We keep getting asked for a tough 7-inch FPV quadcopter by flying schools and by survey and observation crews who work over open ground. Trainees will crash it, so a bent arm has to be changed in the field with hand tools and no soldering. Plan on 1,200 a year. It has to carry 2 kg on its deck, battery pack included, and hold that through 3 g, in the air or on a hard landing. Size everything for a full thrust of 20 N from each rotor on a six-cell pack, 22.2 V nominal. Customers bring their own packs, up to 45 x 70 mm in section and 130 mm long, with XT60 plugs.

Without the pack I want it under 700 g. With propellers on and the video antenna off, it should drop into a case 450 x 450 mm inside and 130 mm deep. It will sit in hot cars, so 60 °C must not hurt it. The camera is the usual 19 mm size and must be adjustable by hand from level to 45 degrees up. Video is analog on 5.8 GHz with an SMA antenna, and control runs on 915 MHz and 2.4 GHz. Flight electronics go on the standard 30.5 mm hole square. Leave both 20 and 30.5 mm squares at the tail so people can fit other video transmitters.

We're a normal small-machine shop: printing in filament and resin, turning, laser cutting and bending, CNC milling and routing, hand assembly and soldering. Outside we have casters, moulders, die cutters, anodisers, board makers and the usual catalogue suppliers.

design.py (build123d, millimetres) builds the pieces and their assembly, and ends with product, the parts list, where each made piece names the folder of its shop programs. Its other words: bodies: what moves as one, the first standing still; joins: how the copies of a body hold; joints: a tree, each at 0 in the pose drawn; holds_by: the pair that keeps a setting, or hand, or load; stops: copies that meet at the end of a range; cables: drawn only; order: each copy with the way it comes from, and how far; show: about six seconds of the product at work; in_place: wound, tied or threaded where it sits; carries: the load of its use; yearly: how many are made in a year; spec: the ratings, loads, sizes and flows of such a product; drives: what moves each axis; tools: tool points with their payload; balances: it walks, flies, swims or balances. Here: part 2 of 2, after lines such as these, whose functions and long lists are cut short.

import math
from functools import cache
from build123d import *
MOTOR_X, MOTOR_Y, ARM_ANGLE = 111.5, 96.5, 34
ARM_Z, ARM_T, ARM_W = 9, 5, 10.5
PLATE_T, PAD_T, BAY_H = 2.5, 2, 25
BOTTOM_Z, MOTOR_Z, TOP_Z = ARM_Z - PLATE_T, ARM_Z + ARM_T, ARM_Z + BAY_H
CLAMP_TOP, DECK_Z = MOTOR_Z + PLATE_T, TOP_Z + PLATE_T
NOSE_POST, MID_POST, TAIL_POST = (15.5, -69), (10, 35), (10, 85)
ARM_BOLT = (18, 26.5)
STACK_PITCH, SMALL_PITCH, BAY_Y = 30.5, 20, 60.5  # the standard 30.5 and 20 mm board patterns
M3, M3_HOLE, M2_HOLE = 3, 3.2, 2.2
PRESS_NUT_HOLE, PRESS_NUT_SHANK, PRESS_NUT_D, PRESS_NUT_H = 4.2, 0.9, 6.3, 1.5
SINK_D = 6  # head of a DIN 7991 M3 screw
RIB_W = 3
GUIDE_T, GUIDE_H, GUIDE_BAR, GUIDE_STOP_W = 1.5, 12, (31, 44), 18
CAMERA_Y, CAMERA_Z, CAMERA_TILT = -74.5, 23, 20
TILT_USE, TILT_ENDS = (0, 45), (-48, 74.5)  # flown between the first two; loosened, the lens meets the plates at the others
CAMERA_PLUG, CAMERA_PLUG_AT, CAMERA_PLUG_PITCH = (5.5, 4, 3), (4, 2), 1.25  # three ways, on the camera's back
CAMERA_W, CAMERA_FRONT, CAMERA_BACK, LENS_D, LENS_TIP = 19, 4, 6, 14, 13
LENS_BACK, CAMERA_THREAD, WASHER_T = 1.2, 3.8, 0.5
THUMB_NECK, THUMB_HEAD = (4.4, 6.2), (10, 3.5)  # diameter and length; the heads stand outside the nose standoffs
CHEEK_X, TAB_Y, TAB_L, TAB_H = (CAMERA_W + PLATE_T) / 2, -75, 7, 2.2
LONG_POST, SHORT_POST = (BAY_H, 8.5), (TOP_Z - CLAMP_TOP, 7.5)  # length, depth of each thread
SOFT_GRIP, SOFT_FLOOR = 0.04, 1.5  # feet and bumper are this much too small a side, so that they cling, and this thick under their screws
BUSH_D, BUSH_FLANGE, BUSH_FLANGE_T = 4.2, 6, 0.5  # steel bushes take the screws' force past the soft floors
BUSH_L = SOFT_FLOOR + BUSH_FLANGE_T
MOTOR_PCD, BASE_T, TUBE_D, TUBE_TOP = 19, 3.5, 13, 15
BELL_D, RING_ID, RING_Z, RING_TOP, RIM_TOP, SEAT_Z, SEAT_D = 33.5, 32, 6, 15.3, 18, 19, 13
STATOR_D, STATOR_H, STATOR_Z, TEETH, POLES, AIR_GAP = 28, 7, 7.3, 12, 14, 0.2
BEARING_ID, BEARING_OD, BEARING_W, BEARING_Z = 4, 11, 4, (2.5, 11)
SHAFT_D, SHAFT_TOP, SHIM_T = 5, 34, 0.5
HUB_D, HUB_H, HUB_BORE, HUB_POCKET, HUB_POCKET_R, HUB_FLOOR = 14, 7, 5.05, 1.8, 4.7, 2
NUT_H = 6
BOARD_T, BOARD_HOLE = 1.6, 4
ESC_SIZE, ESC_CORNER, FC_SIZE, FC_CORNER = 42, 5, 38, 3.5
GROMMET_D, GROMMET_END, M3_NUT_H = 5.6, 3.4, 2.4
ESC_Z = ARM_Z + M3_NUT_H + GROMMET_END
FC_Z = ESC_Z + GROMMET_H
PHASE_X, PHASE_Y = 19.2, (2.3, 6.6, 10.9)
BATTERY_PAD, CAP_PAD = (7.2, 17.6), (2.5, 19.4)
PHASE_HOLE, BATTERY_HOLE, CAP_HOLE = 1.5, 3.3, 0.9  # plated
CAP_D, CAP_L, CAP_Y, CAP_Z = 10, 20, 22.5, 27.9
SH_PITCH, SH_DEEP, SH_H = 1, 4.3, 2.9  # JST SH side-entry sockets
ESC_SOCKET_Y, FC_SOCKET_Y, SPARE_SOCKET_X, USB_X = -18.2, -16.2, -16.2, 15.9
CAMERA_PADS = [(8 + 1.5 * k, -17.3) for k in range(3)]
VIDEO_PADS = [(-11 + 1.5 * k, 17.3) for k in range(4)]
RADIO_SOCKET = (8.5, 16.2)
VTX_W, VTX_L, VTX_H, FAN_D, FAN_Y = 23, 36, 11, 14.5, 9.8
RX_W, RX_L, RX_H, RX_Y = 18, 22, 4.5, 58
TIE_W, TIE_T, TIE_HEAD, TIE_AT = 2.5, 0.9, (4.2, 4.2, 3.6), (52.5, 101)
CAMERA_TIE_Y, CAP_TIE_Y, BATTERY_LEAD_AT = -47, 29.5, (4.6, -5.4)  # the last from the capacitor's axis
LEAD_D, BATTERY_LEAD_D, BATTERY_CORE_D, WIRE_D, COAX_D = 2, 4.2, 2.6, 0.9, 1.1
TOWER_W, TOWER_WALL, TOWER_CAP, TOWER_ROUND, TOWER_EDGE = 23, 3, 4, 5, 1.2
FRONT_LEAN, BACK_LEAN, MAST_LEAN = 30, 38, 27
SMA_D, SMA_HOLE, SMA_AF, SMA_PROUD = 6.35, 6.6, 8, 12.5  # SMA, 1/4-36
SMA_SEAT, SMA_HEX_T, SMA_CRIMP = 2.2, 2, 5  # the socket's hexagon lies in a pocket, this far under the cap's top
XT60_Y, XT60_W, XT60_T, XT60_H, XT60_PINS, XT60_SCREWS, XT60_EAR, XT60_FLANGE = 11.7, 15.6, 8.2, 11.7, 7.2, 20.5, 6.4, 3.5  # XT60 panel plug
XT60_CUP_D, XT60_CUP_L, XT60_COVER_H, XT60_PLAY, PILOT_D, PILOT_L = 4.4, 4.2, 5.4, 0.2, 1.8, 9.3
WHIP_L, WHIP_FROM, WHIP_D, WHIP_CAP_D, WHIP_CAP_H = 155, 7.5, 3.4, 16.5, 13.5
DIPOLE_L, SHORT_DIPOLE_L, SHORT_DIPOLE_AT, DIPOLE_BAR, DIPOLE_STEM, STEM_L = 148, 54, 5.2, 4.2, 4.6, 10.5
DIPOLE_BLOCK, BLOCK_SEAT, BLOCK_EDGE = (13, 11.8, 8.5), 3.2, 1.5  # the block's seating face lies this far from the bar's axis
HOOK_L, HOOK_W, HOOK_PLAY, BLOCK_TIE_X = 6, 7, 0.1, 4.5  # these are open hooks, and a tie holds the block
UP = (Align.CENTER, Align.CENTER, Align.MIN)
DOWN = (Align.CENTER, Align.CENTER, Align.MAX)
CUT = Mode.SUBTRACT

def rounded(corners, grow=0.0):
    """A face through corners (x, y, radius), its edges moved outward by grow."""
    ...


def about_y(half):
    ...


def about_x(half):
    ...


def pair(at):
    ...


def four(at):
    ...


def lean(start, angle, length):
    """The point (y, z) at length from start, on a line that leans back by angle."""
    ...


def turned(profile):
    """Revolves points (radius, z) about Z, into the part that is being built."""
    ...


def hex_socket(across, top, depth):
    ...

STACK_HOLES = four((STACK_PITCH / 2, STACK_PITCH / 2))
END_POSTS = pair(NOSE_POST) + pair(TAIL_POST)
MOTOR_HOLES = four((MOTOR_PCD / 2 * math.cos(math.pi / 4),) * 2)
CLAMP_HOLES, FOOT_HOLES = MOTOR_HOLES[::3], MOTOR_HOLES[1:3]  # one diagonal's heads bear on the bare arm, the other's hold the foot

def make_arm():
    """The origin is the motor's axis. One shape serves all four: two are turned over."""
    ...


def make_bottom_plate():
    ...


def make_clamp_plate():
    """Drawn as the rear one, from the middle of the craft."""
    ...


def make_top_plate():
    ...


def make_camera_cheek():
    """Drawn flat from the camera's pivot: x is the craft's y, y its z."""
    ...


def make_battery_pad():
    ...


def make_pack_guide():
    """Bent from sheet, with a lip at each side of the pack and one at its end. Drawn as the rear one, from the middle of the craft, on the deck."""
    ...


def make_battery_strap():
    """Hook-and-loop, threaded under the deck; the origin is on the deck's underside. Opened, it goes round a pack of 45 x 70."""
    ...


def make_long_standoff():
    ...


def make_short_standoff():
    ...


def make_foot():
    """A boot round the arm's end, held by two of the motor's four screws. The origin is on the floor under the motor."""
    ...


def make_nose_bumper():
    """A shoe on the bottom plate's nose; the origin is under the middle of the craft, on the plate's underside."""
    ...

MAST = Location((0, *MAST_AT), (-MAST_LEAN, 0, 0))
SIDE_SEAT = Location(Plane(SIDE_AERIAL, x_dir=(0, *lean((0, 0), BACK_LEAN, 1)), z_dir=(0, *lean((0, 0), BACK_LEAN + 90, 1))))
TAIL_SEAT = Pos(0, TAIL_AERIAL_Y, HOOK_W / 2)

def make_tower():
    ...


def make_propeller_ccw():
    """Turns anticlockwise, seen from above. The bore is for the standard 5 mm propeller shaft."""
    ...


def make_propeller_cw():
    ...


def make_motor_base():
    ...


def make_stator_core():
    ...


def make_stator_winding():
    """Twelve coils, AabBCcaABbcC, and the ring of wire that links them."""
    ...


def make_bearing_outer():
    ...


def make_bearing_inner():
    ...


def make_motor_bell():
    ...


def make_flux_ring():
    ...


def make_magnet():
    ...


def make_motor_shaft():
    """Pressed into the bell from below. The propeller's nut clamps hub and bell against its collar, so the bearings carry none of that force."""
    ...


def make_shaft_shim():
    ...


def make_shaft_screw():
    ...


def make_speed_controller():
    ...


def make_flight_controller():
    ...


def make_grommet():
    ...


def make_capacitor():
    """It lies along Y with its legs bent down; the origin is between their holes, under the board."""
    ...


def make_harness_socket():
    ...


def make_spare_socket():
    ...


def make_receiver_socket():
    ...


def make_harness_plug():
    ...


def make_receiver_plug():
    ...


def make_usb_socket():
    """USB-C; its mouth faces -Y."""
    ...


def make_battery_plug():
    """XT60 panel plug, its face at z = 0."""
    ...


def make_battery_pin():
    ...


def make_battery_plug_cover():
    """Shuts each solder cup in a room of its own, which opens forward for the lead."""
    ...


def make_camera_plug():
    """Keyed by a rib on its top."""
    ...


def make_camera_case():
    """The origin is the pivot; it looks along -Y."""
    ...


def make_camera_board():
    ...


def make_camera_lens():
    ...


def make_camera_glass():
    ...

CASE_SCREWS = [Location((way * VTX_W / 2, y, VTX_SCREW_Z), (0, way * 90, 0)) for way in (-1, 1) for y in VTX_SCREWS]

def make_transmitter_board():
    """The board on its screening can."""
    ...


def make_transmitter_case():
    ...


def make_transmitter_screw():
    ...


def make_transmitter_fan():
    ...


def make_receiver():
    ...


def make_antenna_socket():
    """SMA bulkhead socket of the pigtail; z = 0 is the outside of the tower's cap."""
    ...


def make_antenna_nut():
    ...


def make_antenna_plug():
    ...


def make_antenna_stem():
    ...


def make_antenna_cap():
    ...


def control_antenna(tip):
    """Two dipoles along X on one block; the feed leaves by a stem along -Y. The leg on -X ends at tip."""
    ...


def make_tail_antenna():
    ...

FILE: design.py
def make_side_antenna():
    """Its lower leg curves forward, clear of the ground."""
    return control_antenna((-71, 7, -17))


def cable_tie(bundle, head):
    """Drawn tight round a section in the YZ plane; its head stands out along +Y from the point head."""
    with BuildPart() as tie:
        with BuildSketch(Plane.YZ):
            add(rounded([(x, y, r or 0.01) for x, y, r in bundle], TIE_T))
            add(rounded(bundle), mode=CUT)
        extrude(amount=TIE_W / 2, both=True)
        with Locations((0, head[0] + TIE_T / 2, head[1])):
            Box(*TIE_HEAD, align=(Align.CENTER, Align.MIN, Align.CENTER))
    return tie.part


def make_arm_tie():
    return cable_tie(about_y([(ARM_W / 2, 0, 0), (ARM_W / 2, ARM_T, 0), (1.5 * LEAD_D, ARM_T + LEAD_D + 0.1, 0)]), (ARM_W / 2, ARM_T / 2))


def make_transmitter_tie():
    return cable_tie(about_y([(VTX_W / 2, -PLATE_T, 0), (VTX_W / 2, VTX_H, 0)]), (VTX_W / 2, VTX_H - 4))


def make_camera_tie():
    """Holds the camera's three wires down on the rib between two windows of the bottom plate"""
    return cable_tie(about_y([(RIB_W / 2, -PLATE_T, 0), (RIB_W / 2, WIRE_D + 0.1, 0)]), (RIB_W / 2, 2))


def make_capacitor_tie():
    """Binds the capacitor to the two battery leads under it, so that its legs don't carry it"""
    x, z = BATTERY_LEAD_AT
    return cable_tie(about_y([(7.4, z - BATTERY_LEAD_D / 2, BATTERY_LEAD_D / 2), (3.9, CAP_D / 2, 4.5)]), (x + BATTERY_LEAD_D / 2, z))


def make_antenna_tie():
    """Round a control antenna's block and the wall that it sits on; the origin is on the bar's axis, and +Y points into the tower."""
    _, deep, high = DIPOLE_BLOCK
    wall = BLOCK_SEAT + TOWER_WALL
    return cable_tie(about_x([(wall, high / 2, 0), (BLOCK_SEAT - deep, high / 2, BLOCK_EDGE)]), (wall, 0))


# ---------------------------------------------------------------- fasteners

def shank(d, length):
    return [(d / 2, 0), (d / 2, -length + 0.12 * d), (0.38 * d, -length), (0, -length)]


def button_screw(length):
    """ISO 7380 M3."""
    with BuildPart() as screw:
        turned(shank(M3, length) + [(0, 1.65), (1.3, 1.65), (2.2, 1.15), (2.85, 0.3), (2.85, 0)])
        hex_socket(2, 1.65, 1.1)
    return screw.part


def countersunk_screw(length):
    """DIN 7991 M3."""
    with BuildPart() as screw:
        turned([(M3 / 2, (M3 - SINK_D) / 2)] + shank(M3, length)[1:] + [(0, 0), (SINK_D / 2, 0)])
        hex_socket(2, 0, 1.2)
    return screw.part


def make_camera_screw():
    """Thumb screw M2 x 6, with a knurled head on a slim neck."""
    (neck_d, neck), (head_d, head) = THUMB_NECK, THUMB_HEAD
    r, top = head_d / 2, neck + head
    with BuildPart() as screw:
        turned(shank(2, 6) + [(0, top), (r - 0.5, top), (r, top - 0.5), (r, neck + 0.5), (r - 0.5, neck), (neck_d / 2, neck), (neck_d / 2, 0)])
    return screw.part


def make_camera_washer():
    """DIN 137 M2 wave washer, drawn flat."""
    with BuildPart() as washer:
        Cylinder(2.5, WASHER_T, align=UP)
        Hole(M2_HOLE / 2)
    return washer.part


def make_plug_screw():
    """Tapping screw 2.2 x 6.5."""
    with BuildPart() as screw:
        turned([(1.1, 0), (1.1, -4.7), (0.2, -6.5), (0, -6.5), (0, 1.8), (1.4, 1.8), (2.1, 1), (2.1, 0)])
        with Locations((0, 0, 1.8)), PolarLocations(0, 2, angular_range=180):
            Box(2.2, 0.5, 1, align=DOWN, mode=CUT)
    return screw.part


def make_press_nut():
    """Self-clinching nut M3."""
    with BuildPart() as nut:
        turned([(M3 / 2, -PRESS_NUT_SHANK), (PRESS_NUT_HOLE / 2, -PRESS_NUT_SHANK), (PRESS_NUT_HOLE / 2, 0), (PRESS_NUT_D / 2, 0), (PRESS_NUT_D / 2, PRESS_NUT_H), (M3 / 2, PRESS_NUT_H)])
    return nut.part


def make_screw_bush():
    """Flanged compression limiter; its end bears on the plate at z = 0."""
    with BuildPart() as bush:
        turned([(M3_HOLE / 2, 0), (BUSH_D / 2, 0), (BUSH_D / 2, -SOFT_FLOOR), (BUSH_FLANGE / 2, -SOFT_FLOOR), (BUSH_FLANGE / 2, -BUSH_L), (M3_HOLE / 2, -BUSH_L)])
    return bush.part


def make_m3_nut():
    with BuildPart() as nut:
        with BuildSketch():
            RegularPolygon(2.75, 6, major_radius=False)
            Circle(M3 / 2, mode=CUT)
        extrude(amount=M3_NUT_H)
    return nut.part


def make_propeller_nut():
    """M5 flanged lock nut, low form."""
    with BuildPart() as nut:
        turned([(0, 0), (5.9, 0), (5.9, 0.7), (3.9, 1.6), (3.9, NUT_H - 0.7), (3.2, NUT_H), (0, NUT_H)])
        with BuildSketch():
            RegularPolygon(4, 6, major_radius=False)
        extrude(amount=NUT_H - 1.7)
        Hole(SHAFT_D / 2)
    return nut.part


# ---------------------------------------------------------------- places

# name, side, end, turning sense (1: anticlockwise from above), angle of a blade as drawn, sides of the outer and inner tie heads
ROTORS = [("rear right", -1, 1, 1, 74, (1, 1)), ("front right", -1, -1, -1, 96, (-1, -1)), ("front left", 1, -1, 1, 83, (-1, 1)), ("rear left", 1, 1, -1, 96, (-1, -1))]
ARMS = [Location((sx * MOTOR_X, sy * MOTOR_Y, 0), (0, 0, math.degrees(math.atan2(sy * math.tan(math.radians(ARM_ANGLE)), sx)))) for _, sx, sy, *_ in ROTORS]
STATORS = [arm * Pos(0, 0, MOTOR_Z) for arm in ARMS]
BELLS = [Location((sx * MOTOR_X, sy * MOTOR_Y, MOTOR_Z), (0, 0, angle)) for _, sx, sy, _, angle, _ in ROTORS]
TOWER = Pos(0, TAIL_POST[1], ARM_Z)
XT60 = TOWER * Pos(0, XT60_Y, DECK_Z - ARM_Z)
WHIP = TOWER * MAST * Pos(0, 0, WHIP_FROM)
CAMERA = Location((0, CAMERA_Y, CAMERA_Z), (-CAMERA_TILT, 0, 0))
PIVOTS = [CAMERA * Location((way * (CAMERA_W / 2 + PLATE_T), 0, 0), (0, way * 90, 0)) for way in (-1, 1)]
VTX = Pos(0, BAY_Y, ARM_Z)
SOCKETS = [Pos(0, ESC_SOCKET_Y, ESC_Z + BOARD_T), Pos(0, FC_SOCKET_Y, FC_Z + BOARD_T)]
RADIO = Location((*RADIO_SOCKET, FC_Z + BOARD_T), (0, 0, 180))
OVER = Rot(180, 0, 0)

if __name__ == "__main__":
    arm, foot, cheek, clamp = make_arm(), make_foot(), make_camera_cheek(), make_clamp_plate()
    long_post, short_post, ccw, cw = make_long_standoff(), make_short_standoff(), make_propeller_ccw(), make_propeller_cw()
    base, core, winding, outer, inner = make_motor_base(), make_stator_core(), make_stator_winding(), make_bearing_outer(), make_bearing_inner()
    bell, ring, magnet, shaft, shim, end_screw = make_motor_bell(), make_flux_ring(), make_magnet(), make_motor_shaft(), make_shaft_shim(), make_shaft_screw()
    m3x8, m3x10, m3x12, m3x16, m3x25 = (button_screw(length) for length in (8, 10, 12, 16, 25))
    deck_screw, bush, antenna_tie, case_screw = countersunk_screw(8), make_screw_bush(), make_antenna_tie(), make_transmitter_screw()
    guide, guide_screw = make_pack_guide(), countersunk_screw(10)
    camera_screw, plug_screw, press_nut, nut, prop_nut = make_camera_screw(), make_plug_screw(), make_press_nut(), make_m3_nut(), make_propeller_nut()
    grommet, socket, plug, pin, tie, washer = make_grommet(), make_harness_socket(), make_harness_plug(), make_battery_pin(), make_arm_tie(), make_camera_washer()
    assembly = Compound(children=[
        Pos(0, 0, BOTTOM_Z) * make_bottom_plate(),  # Bottom plate-1
        *[at * (Pos(0, 0, ARM_Z) if r[1] == r[2] else Pos(0, 0, MOTOR_Z) * OVER) * arm for at, r in zip(ARMS, ROTORS)],  # Arm
        *[Location((0, 0, MOTOR_Z), (0, 0, turn)) * clamp for turn in (180, 0)],  # Clamp plate
        *[Pos(x, y, CLAMP_TOP) * press_nut for x, y in four(ARM_BOLT)],  # Press nut
        *[Pos(x, y, BOTTOM_Z) * OVER * m3x12 for x, y in four(ARM_BOLT)],  # Arm screw
        *[Pos(x, y, BOTTOM_Z) * OVER * m3x16 for x, y in four(MID_POST)],  # Long arm screw
        *[Pos(x, y, CLAMP_TOP) * short_post for x, y in four(MID_POST)],  # Short standoff
        *[Pos(x, y, ARM_Z) * long_post for x, y in END_POSTS],  # Long standoff
        *[Pos(x, y, BOTTOM_Z) * OVER * m3x8 for x, y in pair(TAIL_POST)],  # Standoff screw
        *[Pos(x, y, BOTTOM_Z - BUSH_L) * OVER * m3x10 for x, y in pair(NOSE_POST)],  # Bumper screw
        Pos(0, 0, BOTTOM_Z) * make_nose_bumper(),  # Nose bumper-1
        Pos(0, 0, TOP_Z) * make_top_plate(),  # Top plate-1
        *[Pos(x, y, DECK_Z) * deck_screw for x, y in END_POSTS],  # Deck screw
        *[Location((0, 0, DECK_Z), (0, 0, turn)) * guide for turn in (0, 180)],  # Pack guide
        *[Pos(x, y, DECK_Z + GUIDE_T) * guide_screw for x, y in four(MID_POST)],  # Guide screw
        Pos(0, 0, DECK_Z) * make_battery_pad(),  # Battery pad-1
        Pos(0, 0, TOP_Z) * make_battery_strap(),  # Battery strap-1
        *[at * foot for at in ARMS],  # Foot
        *[at * Pos(x, y, ARM_Z) * OVER * m3x8 for at in ARMS for x, y in CLAMP_HOLES],  # Motor screw
        *[at * Pos(x, y, ARM_Z - BUSH_L) * OVER * m3x10 for at in ARMS for x, y in FOOT_HOLES],  # Foot screw
        *[at * bush for at in [arm * Pos(x, y, ARM_Z) for arm in ARMS for x, y in FOOT_HOLES] + [Pos(x, y, BOTTOM_Z) for x, y in pair(NOSE_POST)]],  # Screw bush
        *[at * base for at in STATORS],  # Motor base
        *[at * core for at in STATORS],  # Motor stator core
        *[at * winding for at in STATORS],  # Motor winding
        *[at * Pos(0, 0, z) * outer for at in STATORS for z in BEARING_Z],  # Motor bearing outer ring
        *[at * Pos(0, 0, z) * inner for at in BELLS for z in BEARING_Z],  # Motor bearing inner ring
        *[at * bell for at in BELLS],  # Motor bell
        *[at * ring for at in BELLS],  # Motor flux ring
        *[at * Rot(0, 0, 360 * k / POLES) * magnet for at in BELLS for k in range(POLES)],  # Motor magnet
        *[at * shaft for at in BELLS],  # Motor shaft
        *[at * shim for at in BELLS],  # Motor shim
        *[at * end_screw for at in BELLS],  # Motor end screw
        *[at * Pos(0, 0, SEAT_Z) * ccw for at in BELLS[0::2]],  # Propeller CCW
        *[at * Pos(0, 0, SEAT_Z) * cw for at in BELLS[1::2]],  # Propeller CW
        *[at * Pos(0, 0, SEAT_Z + HUB_H) * prop_nut for at in BELLS],  # Propeller nut
        *[at * Location((-along, 0, ARM_Z), (0, 0, 90 - 90 * side)) * tie for at, r in zip(ARMS, ROTORS) for along, side in zip(TIE_AT, r[5])],  # Arm tie
        *[Pos(x, y, BOTTOM_Z) * OVER * m3x25 for x, y in STACK_HOLES],  # Stack screw
        *[Pos(x, y, ARM_Z) * nut for x, y in STACK_HOLES],  # Stack lock nut
        *[Pos(x, y, z - GROMMET_END) * grommet for z in (ESC_Z, FC_Z) for x, y in STACK_HOLES],  # Grommet
        *[Pos(x, y, FC_Z + BOARD_T + GROMMET_END) * nut for x, y in STACK_HOLES],  # Stack nut
        Pos(0, 0, ESC_Z) * make_speed_controller(),  # Speed controller-1
        Pos(0, CAP_PAD[1], ESC_Z) * make_capacitor(),  # Capacitor-1
        Location((0, CAP_TIE_Y, CAP_Z), (0, 0, 90)) * make_capacitor_tie(),  # Capacitor tie-1
        Pos(0, 0, FC_Z) * make_flight_controller(),  # Flight controller-1
        *[at * socket for at in SOCKETS],  # Harness socket
        *[at * plug for at in SOCKETS],  # Harness plug
        Location((SPARE_SOCKET_X, 0, FC_Z + BOARD_T), (0, 0, -90)) * make_spare_socket(),  # Spare socket-1
        RADIO * make_receiver_socket(),  # Receiver socket-1
        RADIO * make_receiver_plug(),  # Receiver plug-1
        Location((USB_X, 0, FC_Z + BOARD_T), (0, 0, 90)) * make_usb_socket(),  # USB socket-1
        *[Location(Plane((x - PLATE_T / 2, CAMERA_Y, CAMERA_Z), x_dir=(0, 1, 0), z_dir=(1, 0, 0))) * cheek for x in (-CHEEK_X, CHEEK_X)],  # Camera cheek
        CAMERA * make_camera_case(),  # Camera case-1
        CAMERA * make_camera_board(),  # Camera board-1
        CAMERA * make_camera_plug(),  # Camera plug-1
        CAMERA * Rot(90, 0, 0) * make_camera_lens(),  # Camera lens-1
        CAMERA * Rot(90, 0, 0) * make_camera_glass(),  # Camera glass-1
        *[at * washer for at in PIVOTS],  # Camera washer
        *[at * Pos(0, 0, WASHER_T) * camera_screw for at in PIVOTS],  # Camera screw
        Location((0, CAMERA_TIE_Y, ARM_Z), (0, 0, 90)) * make_camera_tie(),  # Camera tie-1
        VTX * make_transmitter_board(),  # Transmitter board-1
        VTX * make_transmitter_case(),  # Transmitter case-1
        VTX * Pos(0, FAN_Y, VTX_H - 4.5) * make_transmitter_fan(),  # Transmitter fan-1
        *[VTX * at * case_screw for at in CASE_SCREWS],  # Transmitter screw
        VTX * Rot(0, 0, 90) * make_transmitter_tie(),  # Transmitter tie-1
        Pos(0, RX_Y, TOP_Z) * make_receiver(),  # Receiver-1
        TOWER * make_tower(),  # Tower-1
        XT60 * make_battery_plug(),  # Battery plug-1
        XT60 * make_battery_plug_cover(),  # Battery plug cover-1
        *[XT60 * Pos(x, y) * pin for x, y in pair((XT60_PINS / 2, 0))],  # Battery pin
        *[XT60 * Pos(x, y, -2) * plug_screw for x, y in pair((XT60_SCREWS / 2, 0))],  # Plug screw
        TOWER * MAST * make_antenna_socket(),  # Antenna socket-1
        TOWER * MAST * make_antenna_nut(),  # Antenna nut-1
        WHIP * make_antenna_plug(),  # Video antenna plug-1
        WHIP * make_antenna_stem(),  # Video antenna stem-1
        WHIP * make_antenna_cap(),  # Video antenna cap-1
        TOWER * SIDE_SEAT * make_side_antenna(),  # Side antenna-1
        TOWER * TAIL_SEAT * make_tail_antenna(),  # Tail antenna-1
        *[TOWER * seat * Location((BLOCK_TIE_X, 0, 0), (0, 0, 180)) * antenna_tie for seat in (SIDE_SEAT, TAIL_SEAT)],  # Antenna tie
    ])


# ---------------------------------------------------------------- product

def copies(piece, count, first=1):
    return [f"{piece}-{k}" for k in range(first, first + count)]


def thread(male, d, pitch, start, end):
    return {"male": male, "d": d, "pitch": pitch, "from": list(start), "to": list(end)}


def made(folder, material, finish, **more):
    return {"folder": folder, "material": material, "finish": finish, **more}


def unit(name, material, finish, grams, **more):
    return {"bought": name, "material": material, "finish": finish, "grams": grams, **more}


def post_threads(length, depth):
    return [thread(False, M3, 0.5, (0, 0, 0), (0, 0, depth)), thread(False, M3, 0.5, (0, 0, length), (0, 0, length - depth))]


def motor_parts(k):
    """The fixed and the turning copies of motor k."""
    fixed = [f"Motor base-{k}", f"Motor stator core-{k}", f"Motor winding-{k}", *copies("Motor bearing outer ring", 2, 2 * k - 1)]
    turning = [f"Motor {part}-{k}" for part in ("bell", "flux ring", "shaft", "shim", "end screw")]
    return fixed, turning + copies("Motor bearing inner ring", 2, 2 * k - 1) + copies("Motor magnet", POLES, POLES * (k - 1) + 1)


def cable(d, finish, points, bodies=()):
    """Each point heads from the one before it to the one after it; bodies names those of the first points, if not the frame."""
    points = [Vector(p) for p in points]
    ways = [points[min(k + 1, len(points) - 1)] - points[max(k - 1, 0)] for k in range(len(points))]
    names = [*bodies, *["frame"] * len(points)]
    return {"d": d, "finish": finish, "through": [[name, [round(v, 2) for v in p], [round(v, 3) for v in way.normalized()]] for name, p, way in zip(names, points, ways)]}


def spot(place, *at):
    return (place * Pos(*at)).position


def motor_leads():
    """Three abreast along each arm, then one above another beside the stack, down to their pads."""
    pad_z = ESC_Z + BOARD_T + LEAD_D / 2
    for (_, sx, sy, *_), arm_at in zip(ROTORS, ARMS):
        for k, pad_y in enumerate(PHASE_Y[::-1]):
            across, high = sx * sy * (k - 1) * -(LEAD_D + 0.05), pad_z + 2.1 * k
            run = [spot(arm_at, -along, across, MOTOR_Z + LEAD_D / 2 + 0.05) for along in (14, 24, TIE_AT[0], TIE_AT[1] - 12, TIE_AT[1] - 3, TIE_AT[1])]
            rise = [(19.3 + 2 * k, 31.5 - 1.2 * k, 19.2), (19.6 + 1.2 * k, 23, 19.8 + 0.8 * k), (19.8, 15.5, high + 0.6), *([(19.8, pad_y + 5, high - 0.3)] if k else []), (PHASE_X, pad_y, pad_z)]
            yield cable(LEAD_D, "black rubber", run + [(sx * x, sy * y, z) for x, y, z in rise])
            yield cable(LEAD_D + 0.2, "tin", [(sx * x, sy * pad_y, pad_z + 0.1) for x in (PHASE_X - 0.8, ESC_SIZE / 2 - 0.2)])  # its bared end, soldered
            yield cable(PHASE_HOLE - 0.3, "tin", [(sx * PHASE_X, sy * pad_y, z) for z in (pad_z, ESC_Z - 0.5)])  # and through the board


def battery_leads():
    """Tied under the capacitor, then arched over the transmitter so that its fan draws freely."""
    x, z = BATTERY_LEAD_AT[0], CAP_Z + BATTERY_LEAD_AT[1]
    pad_z = ESC_Z + BOARD_T + BATTERY_LEAD_D / 2
    cup = spot(XT60, XT60_PINS / 2, 0, -XT60_H - 0.2 - BATTERY_LEAD_D / 2)
    bared = cup - Vector(0, XT60_CUP_D / 2)
    run = [(*BATTERY_PAD, pad_z), (6.3, 23, 20.2), (x, CAP_TIE_Y - 2, z), (x, CAP_TIE_Y + 2, z), (x, 41, z), (5, 52, 25), (6.5, 64, 26.3), (5.7, 73, 26), (2.9, 82, 24), (2.8, 87, 23), bared - Vector(0, 2.5), bared]
    for way, colour in ((1, "red rubber"), (-1, "black rubber")):
        yield cable(BATTERY_LEAD_D, colour, [(way * x, y, z) for x, y, z in run])
        yield cable(BATTERY_CORE_D, "tin", [(way * BATTERY_PAD[0], BATTERY_PAD[1], z) for z in (pad_z, ESC_Z - 0.5)])  # its core, soldered through the board
        yield cable(BATTERY_CORE_D, "tin", [(way * cup.X, y, cup.Z) for y in (bared.Y, cup.Y + 0.8)])  # and into the plug's cup


def signal_leads():
    pad_z = FC_Z + BOARD_T + WIRE_D / 2
    low, high = (spot(at, 0, -SH_DEEP / 2 - 1.2, SH_H / 2) for at in SOCKETS)
    for k in range(8):
        x, bow = (k - 3.5) * SH_PITCH, low.Y - 5.2
        yield cable(0.8, ("black", "red", *["white"] * 6)[k] + " rubber",
                    [(x, low.Y, low.Z), (x, low.Y - 1.2, low.Z + 0.1), (x, bow, (low.Z + high.Z) / 2), (x, low.Y - 1.2, high.Z - 0.1), (x, high.Y, high.Z)])
    for k, ((x, y), colour) in enumerate(zip(CAMERA_PADS, ("red", "black", "yellow"))):
        start = [spot(CAMERA, CAMERA_PLUG_AT[0] + (k - 1) * CAMERA_PLUG_PITCH, CAMERA_BACK + CAMERA_PLUG[1] / 2 + back, CAMERA_PLUG_AT[1]) for back in (0, 2)]
        slack = [(3.5, -61, 22.6), (2.5, -56.5, 24.5), (1.5, -53, 21), (0.7, -54.5, 15), (0, -53, 10.6)]  # a loop for the whole tilt
        tied = [(0, CAMERA_TIE_Y + along, ARM_Z + WIRE_D / 2 + 0.1) for along in (-2.5, 0, 2)]
        run = [(u + k - 1, v, w) for u, v, w in slack + tied + [(0, -42.3, 12), (1, -41, 19), (4, -35, 25)]]
        yield cable(WIRE_D, colour + " rubber", start + run + [(x - 1, -25, 27), (x, y - 3, pad_z + 0.2), (x, y, pad_z)], ["camera"] * 2)
    for k, ((x, y), colour) in enumerate(zip(VIDEO_PADS, ("red", "black", "yellow", "green"))):
        yield cable(WIRE_D, colour + " rubber", [(x, y, pad_z), (x, y + 3, pad_z + 0.3), (x - 1.5 - 0.5 * k, 25, 26.3 + k), (-13.5, 32.5, 26.3 + k), (-13.4, 38.5, 25 + k), (-11, 44 + 1.2 * k, 23.4 + 0.8 * k),
                                                 (-10, 47.5 + 1.5 * k, ARM_Z + VTX_H)])
    for k, colour in enumerate(("black", "red", "white", "blue")):
        start = [spot(RADIO, (k - 1.5) * SH_PITCH, -SH_DEEP / 2 - back, SH_H / 2) for back in (1.2, 3)]
        loop = [(12.9 - k, y, z) for y, z in ((48, 23.2), (57, 22.7), (61.5, 26.8), (57.5, 31), (51, 31.4))]  # lets the deck rise 45 mm, to reach the plug
        turn = [(x, y, TOP_Z - RX_H + 0.7 + k) for x, y in ((10.8, 45), (7.8, 42.6), (5.3, 44.6), (5.2, RX_Y - RX_L / 2))]
        yield cable(WIRE_D, colour + " rubber", start + [(12 - 0.5 * k, 27, 25.4 + 0.7 * k), (13.6, 33, 24.5 + k), (13.6, 39, 23.4 + k)] + loop + turn)


def coaxial_leads():
    """All three pass under the battery plug's cover. The receiver's two end in U.FL plugs, and have a loop like its wires."""
    mast, tail, side = (TOWER * seat for seat in (MAST, TAIL_SEAT, SIDE_SEAT))
    crimp, sleeve_end = (spot(mast, 0, 0, -down) for down in (SMA_CRIMP, 25))
    yield cable(3.2, "black rubber", [crimp, sleeve_end])
    yield cable(1.8, "#d9a79b plastic", [(2.5, BAY_Y + VTX_L / 2, 15.5), (2.5, 86, 15), (2, 98, 16), (1.5, 106.5, 22), (1.5, 116, 35), sleeve_end, crimp])
    ends = ([(-1, 92, 13), spot(tail, 0, -STEM_L - 3, 0), spot(tail, 0, -STEM_L, 0)],
            [(-4, 92, 14.3), (-5, 100, 16), (-5.8, 108, 24), (-6.5, 114.5, 35), (-5, 120.5, 47), (-0.5, 123.6, 51.2), spot(side, 0, -STEM_L - 1.5, 0), spot(side, 0, -STEM_L, 0)])
    for k, end in enumerate(ends):
        turn = [(x, y, TOP_Z - RX_H + 1.6 + 1.3 * k) for x, y in ((-3.5, RX_Y + RX_L / 2), (-3.8, 72), (-7.2, 75.3), (-10.5, 72))]
        loop = [(-10.2 - 1.2 * k, y, z) for y, z in ((62, 31.5), (57, 27.2), (62, 22.8), (72, 22.3))]
        yield cable(COAX_D, "black rubber", turn + loop + [(-8 - k, 78, 21.8), (-4.3 - 0.6 * k, 81, 18.3 + k), (-2.4 - 1.2 * k, 85.5, 15)] + end)


# At 20 N a rotor an arm sees 51 MPa, bends 1.2 mm and rings at 80 Hz; the bottom plate sees 76 MPa. The sheet yields at 500 MPa and lasts at 160.
SHEET = "aluminium 7075-T6"
PRINTED = "PETG"
PROPELLER = "propeller 7 x 4 x 3, {}, bore 5, balanced, 24,000 rpm"
MOTOR = "brushless outrunner motor 2807, 1300 KV, 6S, 40 A, shaft 5"
CAMERA_UNIT = "FPV camera 19 mm, 1/1.8 inch, 1200 TVL, 5 V 1 W, with brass M2 inserts"
VTX_UNIT = "video transmitter 5.8 GHz, 2.5 W output, 9 V, with fan"
WHIP_UNIT = "video antenna 5.8 GHz, 155 mm, SMA"
DIPOLE_UNIT = "dual-band T antenna 915 MHz and 2.4 GHz"
SH_UNIT = "JST SH connector, 8 ways, socket and plug"
RADIO_UNIT = "JST SH connector, 4 ways, socket and plug"
XT60_UNIT = "XT60 panel plug with cover, 60 A"
BLACK, ANODISED, ORANGE, SMOKE = "#1c1d24 plastic", "black anodised", "#f4500f plastic", "#8f97b8 plastic"
PROPELLERS = ["Propeller CCW-1", "Propeller CW-1", "Propeller CCW-2", "Propeller CW-2"]
CAMERA_PARTS = ["Camera case-1", "Camera board-1", "Camera plug-1", "Camera lens-1", "Camera glass-1"]
ABOVE, BELOW, MAST_WAY = [0, 0, 1], [0, 0, -1], [0, *lean((0, 0), MAST_LEAN, 1)]


def put(names, way=ABOVE, travel=40):
    return {"put": names, "from": way, "travel": travel}


def screwed(names, screws, way=ABOVE):
    """A part, and at once the screws that hold it from below."""
    return [put(names, way), put(screws, BELOW)]


product = {
    "name": "7-inch FPV quadcopter",
    "yearly": 1200,
    "pieces": {
        "Bottom plate": made("bottom_plate", SHEET, ANODISED),
        "Arm": made("arm", SHEET, ANODISED),
        "Clamp plate": made("clamp_plate", SHEET, ANODISED),
        "Top plate": made("top_plate", SHEET, ANODISED),
        "Camera cheek": made("camera_cheek", SHEET, ANODISED),
        "Battery pad": made("battery_pad", "rubber EPDM", "black rubber"),
        "Pack guide": made("pack_guide", "aluminium 5052-H32", ANODISED),
        "Long standoff": made("long_standoff", "aluminium 6061-T6", "#8088a4 anodised aluminium", threads=post_threads(*LONG_POST)),
        "Short standoff": made("short_standoff", "aluminium 6061-T6", "#8088a4 anodised aluminium", threads=post_threads(*SHORT_POST)),
        "Foot": made("foot", "TPU", ORANGE),
        "Nose bumper": made("nose_bumper", "TPU", BLACK),
        "Tower": made("tower", PRINTED, ORANGE),
        "Speed controller": made("speed_controller", "FR4", "black plastic"),
        "Flight controller": made("flight_controller", "FR4", "black plastic"),
        "Propeller CCW": unit(PROPELLER.format("anticlockwise"), "PC", SMOKE, 7.2),
        "Propeller CW": unit(PROPELLER.format("clockwise"), "PC", SMOKE, 7.2),
        "Motor base": unit(MOTOR, "aluminium 7075", "black anodised", 5.5, threads=[thread(False, M3, 0.5, (x, y, 0), (x, y, BASE_T)) for x, y in MOTOR_HOLES]),
        "Motor stator core": unit(MOTOR, "silicon steel", "#3c4a44 paint", 12.5),
        "Motor winding": unit(MOTOR, "copper", "copper", 11),
        "Motor bearing outer ring": unit(MOTOR, "bearing steel", "steel", 1.2),
        "Motor bearing inner ring": unit(MOTOR, "bearing steel", "steel", 0.5),
        "Motor bell": unit(MOTOR, "aluminium 7075", "black anodised", 3.4),
        "Motor flux ring": unit(MOTOR, "steel", "#23242e paint", 5.6),
        "Motor magnet": unit(MOTOR, "neodymium", "nickel", 0.5),

        "Motor shaft": unit(MOTOR, "stainless steel 420", "stainless steel", 4, threads=[thread(True, SHAFT_D, 0.8, (0, 0, SEAT_Z + 4), (0, 0, SHAFT_TOP))]),
        "Motor shim": unit(MOTOR, "brass", "brass", 0.1),
        "Motor end screw": unit(MOTOR, "steel", "blackened steel", 0.5),
        "Propeller nut": unit("flanged nylon-insert lock nut M5, low", "steel", "blackened steel", 1.6, threads=[thread(False, SHAFT_D, 0.8, (0, 0, 0), (0, 0, NUT_H))]),
        "Press nut": {"bought": "CLINCH M3", "finish": "zinc steel"},
        "Screw bush": unit("flanged compression limiter M3, 4.2 x 1.5", "steel", "blackened steel", 0.15),
        "Arm screw": {"bought": "ISO7380 M3x12", "finish": "blackened steel"},
        "Long arm screw": {"bought": "ISO7380 M3x16", "finish": "blackened steel"},
        "Standoff screw": {"bought": "ISO7380 M3x8", "finish": "blackened steel"},
        "Motor screw": {"bought": "ISO7380 M3x8", "finish": "blackened steel"},
        "Foot screw": {"bought": "ISO7380 M3x10", "finish": "blackened steel"},
        "Bumper screw": {"bought": "ISO7380 M3x10", "finish": "blackened steel"},
        "Stack screw": {"bought": "ISO7380 M3x25", "finish": "blackened steel"},
        "Deck screw": unit("countersunk socket screw DIN 7991 M3 x 8", "stainless steel", "#767a88 stainless steel", 0.5, threads=[thread(True, M3, 0.5, (0, 0, -1.7), (0, 0, -8))]),
        "Guide screw": unit("countersunk socket screw DIN 7991 M3 x 10", "stainless steel", "#767a88 stainless steel", 0.6, threads=[thread(True, M3, 0.5, (0, 0, -1.7), (0, 0, -10))]),
        "Camera screw": made("camera_screw", "stainless steel", "stainless steel", threads=[thread(True, 2, 0.4, (0, 0, -2), (0, 0, -6))]),
        "Camera washer": {"bought": "DIN137 M2", "finish": "blackened steel"},
        "Plug screw": {"bought": "TAPPING 2.2x6.5", "finish": "brass"},
        "Stack lock nut": {"bought": "ISO4032 M3", "finish": "blackened steel"},
        "Stack nut": unit("nylon nut M3", "PA6", "#cfc99a plastic", 0.06, threads=[thread(False, M3, 0.5, (0, 0, 0), (0, 0, M3_NUT_H))]),
        "Grommet": unit("silicone stack grommet M3 x 8.4", "silicone", "#c9bd3c rubber", 0.15),
        "Capacitor": unit("electrolytic capacitor 1000 uF 35 V, low ESR, 10 x 20", "aluminium", "#6f7aa8 plastic", 2.6),
        "Harness socket": unit(SH_UNIT, "PA6", "white plastic", 0.2),
        "Harness plug": unit(SH_UNIT, "PA6", "white plastic", 0.1),
        "Receiver socket": unit(RADIO_UNIT, "PA6", "white plastic", 0.1),
        "Receiver plug": unit(RADIO_UNIT, "PA6", "white plastic", 0.05),
        "Spare socket": unit("JST SH socket, 6 ways", "PA6", BLACK, 0.15),
        "USB socket": unit("USB-C socket, 16 contacts", "stainless steel", "stainless steel", 0.6),
        "Battery plug": unit(XT60_UNIT, "PA6", "#e9a820 plastic", 1.6),
        "Battery plug cover": unit(XT60_UNIT, "PA6", BLACK, 0.4),
        "Battery pin": unit(XT60_UNIT, "brass", "gold", 1.1),
        "Battery strap": unit("hook-and-loop battery strap 20 x 300 with buckle, 150 N", "webbing", "black fabric", 5, flexible=True),
        "Camera case": unit(CAMERA_UNIT, "ABS", BLACK, 2, threads=[thread(False, 2, 0.4, (way * CAMERA_W / 2, 0, 0), (way * (CAMERA_W / 2 - CAMERA_THREAD), 0, 0)) for way in (-1, 1)]),
        "Camera board": unit(CAMERA_UNIT, "FR4", "green plastic", 1.2),
        "Camera plug": unit(CAMERA_UNIT, "PA6", "white plastic", 0.1),
        "Camera lens": unit(CAMERA_UNIT, "aluminium", "black anodised", 2.5),
        "Camera glass": unit(CAMERA_UNIT, "glass", "#1b2a3c plastic", 0.3),
        "Transmitter board": unit(VTX_UNIT, "FR4", "#4a1424 plastic", 7),
        "Transmitter case": unit(VTX_UNIT, "aluminium", "black anodised", 9),
        "Transmitter screw": unit(VTX_UNIT, "steel", "nickel", 0.06),
        "Transmitter fan": unit(VTX_UNIT, "PBT", BLACK, 1.5),
        "Receiver": unit("radio receiver 915 MHz and 2.4 GHz, 5 V, sleeved", "FR4", "#3a3d52 plastic", 3),
        "Antenna socket": unit("SMA bulkhead socket of a coaxial pigtail", "brass", "nickel", 3, threads=[thread(True, SMA_D, 0.706, (0, 0, -TOWER_CAP + 1), (0, 0, SMA_PROUD))]),
        "Antenna nut": unit("SMA panel nut 1/4-36 with washer", "brass", "nickel", 0.6, threads=[thread(False, SMA_D, 0.706, (0, 0, 0), (0, 0, 2.4))]),
        "Video antenna plug": unit(WHIP_UNIT, "brass", "nickel", 2.5, threads=[thread(False, SMA_D, 0.706, (0, 0, 0), (0, 0, SMA_PROUD - WHIP_FROM))]),
        "Video antenna stem": unit(WHIP_UNIT, "copper", BLACK, 5.5),
        "Video antenna cap": unit(WHIP_UNIT, "PC", "#7d1430 plastic", 2),
        "Side antenna": unit(DIPOLE_UNIT, "PVC", BLACK, 3.2),
        "Tail antenna": unit(DIPOLE_UNIT, "PVC", BLACK, 3.2),
        **{f"{name} tie": unit(f"cable tie 2.5 x {length}, nylon, 80 N", "pa66", BLACK, grams, flexible=True)
           for name, length, grams in (("Arm", 100, 0.15), ("Transmitter", 160, 0.25), ("Camera", 100, 0.1), ("Capacitor", 100, 0.15), ("Antenna", 100, 0.2))},
    },
    "bodies": {
        "frame": ["Bottom plate-1"],
        **{f"{r[0]} rotor": motor_parts(k)[1] + [PROPELLERS[k - 1], f"Propeller nut-{k}"] for k, r in enumerate(ROTORS, 1)},
        "camera": CAMERA_PARTS + copies("Camera screw", 2) + copies("Camera washer", 2),
    },
    "joins": [
        *[[f"Press nut-{k}", f"Clamp plate-{(k + 1) // 2}", "press"] for k in range(1, 5)],
        *[[f"Motor shaft-{k}", f"Motor bell-{k}", "press"] for k in range(1, 5)],
        *[[f"Screw bush-{k}", f"Foot-{(k + 1) // 2}" if k < 9 else "Nose bumper-1", "press"] for k in range(1, 11)],
        *[[f"Arm tie-{k}", f"Arm-{(k + 1) // 2}", "tie"] for k in range(1, 9)],
        ["Transmitter tie-1", "Transmitter case-1", "tie"],
        ["Transmitter tie-1", "Bottom plate-1", "tie"],
        ["Camera tie-1", "Bottom plate-1", "tie"],
        ["Capacitor tie-1", "Capacitor-1", "tie"],
        ["Battery pad-1", "Top plate-1", "glue"],  # self-adhesive
        ["Receiver-1", "Top plate-1", "glue"],  # double-sided tape, which peels off for repairs
        *[[f"Antenna tie-{k}", part, "tie"] for k, antenna in ((1, "Side antenna-1"), (2, "Tail antenna-1")) for part in (antenna, "Tower-1")],
        ["Battery strap-1", "Top plate-1", "tie"],
        *[[pin, "Battery plug-1", "press"] for pin in copies("Battery pin", 2)],
        ["Battery plug cover-1", "Battery plug-1", "snap"],
        *[[part, "Speed controller-1", "solder"] for part in ("Capacitor-1", "Harness socket-1")],
        *[[part, "Flight controller-1", "solder"] for part in ("Harness socket-2", "Receiver socket-1", "Spare socket-1", "USB socket-1")],
    ],
    "joints": [
        *[{"name": name, "type": "hinge", "on": "frame", "moves": f"{name} rotor", "at": [sx * MOTOR_X, sy * MOTOR_Y, MOTOR_Z], "axis": [0, 0, 1]} for name, sx, sy, *_ in ROTORS],
        {"name": "camera tilt", "type": "hinge", "on": "frame", "moves": "camera", "at": [0, CAMERA_Y, CAMERA_Z], "axis": [-1, 0, 0],
         "range": [end - CAMERA_TILT for end in TILT_ENDS], "holds_by": ["Camera case-1", "Camera cheek-1"]},  # the two side screws are loosened to tilt it, then drawn tight on their lock washers
    ],
    "stops": [{"joint": "camera tilt", "at": end - CAMERA_TILT, "between": ["Camera lens-1", plate]} for end, plate in zip(TILT_ENDS, ("Bottom plate-1", "Top plate-1"))],
    # Direct drive: 7.3 mN m an ampere gives 0.15 N m at 20 A and 0.29 N m at 40 A; 1300 rpm a volt gives 28,860 rpm at 22.2 V.
    "drives": [{"joint": r[0], "by": [f"Motor stator core-{k}", f"Motor flux ring-{k}"], "rated": 0.15, "peak": 0.29, "speed": 1300 * 22.2 * 6, "brake": False} for k, r in enumerate(ROTORS, 1)],
    # Thrust is 20 N a rotor at 40 A and 19,000 rpm; hovering with the full load takes 6.6 N and 13 A a rotor.
    # The strap holds pack and load on the pad. They may be 45 mm wide, so a flat pack stands on edge: the blades sweep 22.5 mm from the centre line at that height.
    "tools": [{"on": "Battery pad-1", "at": [0, 0, DECK_Z + PAD_T], "payload_kg": 2}],
    "carries": [{"on": ["Battery pad-1"], "newtons": 20}],
    "balances": True,
    # Battery rail, 22.2 V (25.2 V full): six-cell pack, sold separately > XT60 plug > two 12 AWG leads > speed controller, with capacitor, surge diode and a 0.25 milliohm shunt.
    # The flight controller reads its volts and amperes, and shows them and the charge used in the video.
    # It caps each throttle at 18.6 V, which is the motor's 40 A, and the rail at 160 A for 5 s, 80 A for a minute and then the plug's 60 A. The board's copper bears 80 A steadily.
    # Each motor: its own bridge of six 40 V, 60 A, 2 milliohm transistors > three 18 AWG leads. No brakes or encoders: the idle phase is sensed, and a stalled motor is cut off.
    # Hot, the four bridges lose 3.8 W in a loaded hover, 9 W at 20 A a motor (50 K at 0.18 W/K) and 36 W at 40 A (22 K more in 5 s).
    # At 80 A on the rail the shunts add 1.6 W and the planes 1.4 W (18 mV), which is 17 K more. The air that passes in flight cools the board; in still air it bears only idling.
    # It is set to warn the pilot as it heats up, and only then to ease all four motors alike; a loaded hover in calm air is to give the two temperatures.
    # Gate rail 10 V 0.3 A and logic rail 3.3 V 0.1 A: made on the speed controller, for its four drivers and four processors.
    # Eight-wire harness: ground, battery 0.7 A behind a 2 A fuse, four throttle lines, current and telemetry > flight controller.
    # 5 V 0.5 A, from the flight controller: camera (5 V, ground, video) and receiver (5 V, ground, serial pair, on a plug).
    # 3.3 V, from that rail or from USB through a diode each: processor, barometer, display chip and memory; a second 3.3 V for the gyro.
    # 9 V 1 A, from the flight controller: video transmitter and its fan (9 V, ground, video, serial) > pigtail > video antenna.
    # Receiver > two coaxial leads > side and tail antennas. No stop button: the radio disarms, and pulling the plug cuts everything.
    "cables": [*motor_leads(), *battery_leads(), *signal_leads(), *coaxial_leads()],
    # Every M3 screw in metal goes in with medium thread lock, which is not listed as a join
    # The frame is built on an open fixture that carries the bottom plate and has a pin for each arm's shaft hole; nuts and standoffs are gripped while their screws are driven.
    "order": [
        put(["Bottom plate-1"]),
        *[put(copies("Arm", 2, first)) for first in (1, 3)],
        *[{"group": f"clamp {k}", "steps": [put([f"Clamp plate-{k}"]), put(copies("Press nut", 2, 2 * k - 1))]} for k in (1, 2)],
        *[put([f"@clamp {k}"]) for k in (1, 2)],
        put(copies("Arm screw", 4), BELOW),
        *[step for k in range(1, 5) for step in screwed([f"Short standoff-{k}"], [f"Long arm screw-{k}"]) + screwed([f"Stack lock nut-{k}"], [f"Stack screw-{k}"])],
        *[step for k in range(1, 5) for step in screwed(sum(motor_parts(k), []), copies("Motor screw", 2, 2 * k - 1))],
        *[{"group": f"foot {k}", "steps": [put([f"Foot-{k}"]), put(copies("Screw bush", 2, 2 * k - 1), BELOW)]} for k in range(1, 5)],
        *[step for k in range(1, 5) for step in screwed([f"@foot {k}"], copies("Foot screw", 2, 2 * k - 1), BELOW)],
        {"group": "bumper", "steps": [put(["Nose bumper-1"]), put(copies("Screw bush", 2, 9), BELOW)]},
        put(["@bumper"], BELOW),
        *[step for k, screw in enumerate(copies("Bumper screw", 2) + copies("Standoff screw", 2), 1) for step in screwed([f"Long standoff-{k}"], [screw])],
        {"group": "speed controller", "steps": [put(["Speed controller-1"]), put(["Harness socket-1", "Harness plug-1"]), put(["Capacitor-1"]), put(copies("Grommet", 4), travel=12)]},
        put(["@speed controller"]),
        put(["Transmitter board-1", "Transmitter case-1", "Transmitter fan-1", *copies("Transmitter screw", 4)]),
        {"put": ["Transmitter tie-1", *copies("Arm tie", 8)], "in_place": "tied"},
        {"group": "battery plug", "steps": [put(["Battery plug-1"]), put(copies("Battery pin", 2), BELOW), put(["Battery plug cover-1"], BELOW)]},  # its leads are soldered on the bench, before the cover goes on
        {"group": "tower", "steps": [
            put(["Tower-1"]),
            {"put": ["Antenna socket-1"], "path": [[-17 * v for v in MAST_WAY], [0, *lean((0, 0), MAST_LEAN - 90, 40)]]},
            put(["Antenna nut-1"], MAST_WAY),
            put(["@battery plug"], travel=25),  # its leads go through the pocket first
            put(copies("Plug screw", 2)),
            put(["Side antenna-1"], [0, *lean((0, 0), BACK_LEAN + 90, 1)]),
            {"put": ["Tail antenna-1"], "path": [[0, 0, 5.9], [0, 30, 0]]},
            {"put": copies("Antenna tie", 2), "in_place": "tied"}]},
        put(["@tower"]),  # now the battery and motor leads are soldered to the speed controller, which still lies open
        {"put": ["Capacitor tie-1"], "in_place": "tied"},
        {"group": "flight controller", "steps": [put(["Flight controller-1"]), put(["Harness socket-2", "Harness plug-2"]), put(["Receiver socket-1", "Receiver plug-1"]), put(["Spare socket-1", "USB socket-1"]),
                                                 put(copies("Grommet", 4, 5), travel=12)]},
        put(["@flight controller"]),
        put(copies("Stack nut", 4)),
        {"group": "camera", "steps": [put(CAMERA_PARTS), *[put([f"Camera {part}-{k}"], [way, 0, 0]) for k, way in ((1, -1), (2, 1)) for part in ("cheek", "washer", "screw")]]},
        put(["@camera"]),
        {"put": ["Camera tie-1"], "in_place": "tied"},
        {"group": "deck", "steps": [put(["Top plate-1"]), put(["Receiver-1"], BELOW)]},
        put(["@deck"]),  # the receiver's three leads are plugged in as it comes down
        put(copies("Deck screw", 4)),
        put(copies("Pack guide", 2)),
        put(copies("Guide screw", 4)),
        put(["Battery pad-1"]),
        {"put": ["Battery strap-1"], "in_place": "wound"},
        put(["Video antenna plug-1", "Video antenna stem-1", "Video antenna cap-1"], MAST_WAY),
        put(PROPELLERS),
        put(copies("Propeller nut", 4)),
    ],
    "show": [
        {"move": {"camera tilt": TILT_USE[0] - CAMERA_TILT}, "seconds": 0.6},
        {"move": {"camera tilt": TILT_USE[1] - CAMERA_TILT}, "seconds": 0.9},
        {"move": {"camera tilt": 0, **{r[0]: 360 * r[3] for r in ROTORS}}, "seconds": 1.5},
        {"move": {r[0]: 2880 * r[3] for r in ROTORS}, "seconds": 3, "steady": True},
    ],
    "spec": {
        "grams": 585,
        "volts": 22.2,
        "loads": [*[{"on": f"Motor base-{k}", "newtons": 20, "way": ABOVE} for k in range(1, 5)],  # full thrust
                  {"on": "Top plate-1", "newtons": 60, "way": ABOVE, "at": [0, 0, TOP_Z]}],  # the strap's pull with the full load at 3 g
        "mates": [["Bottom plate-1", "holes 30.5"]],
    },
}
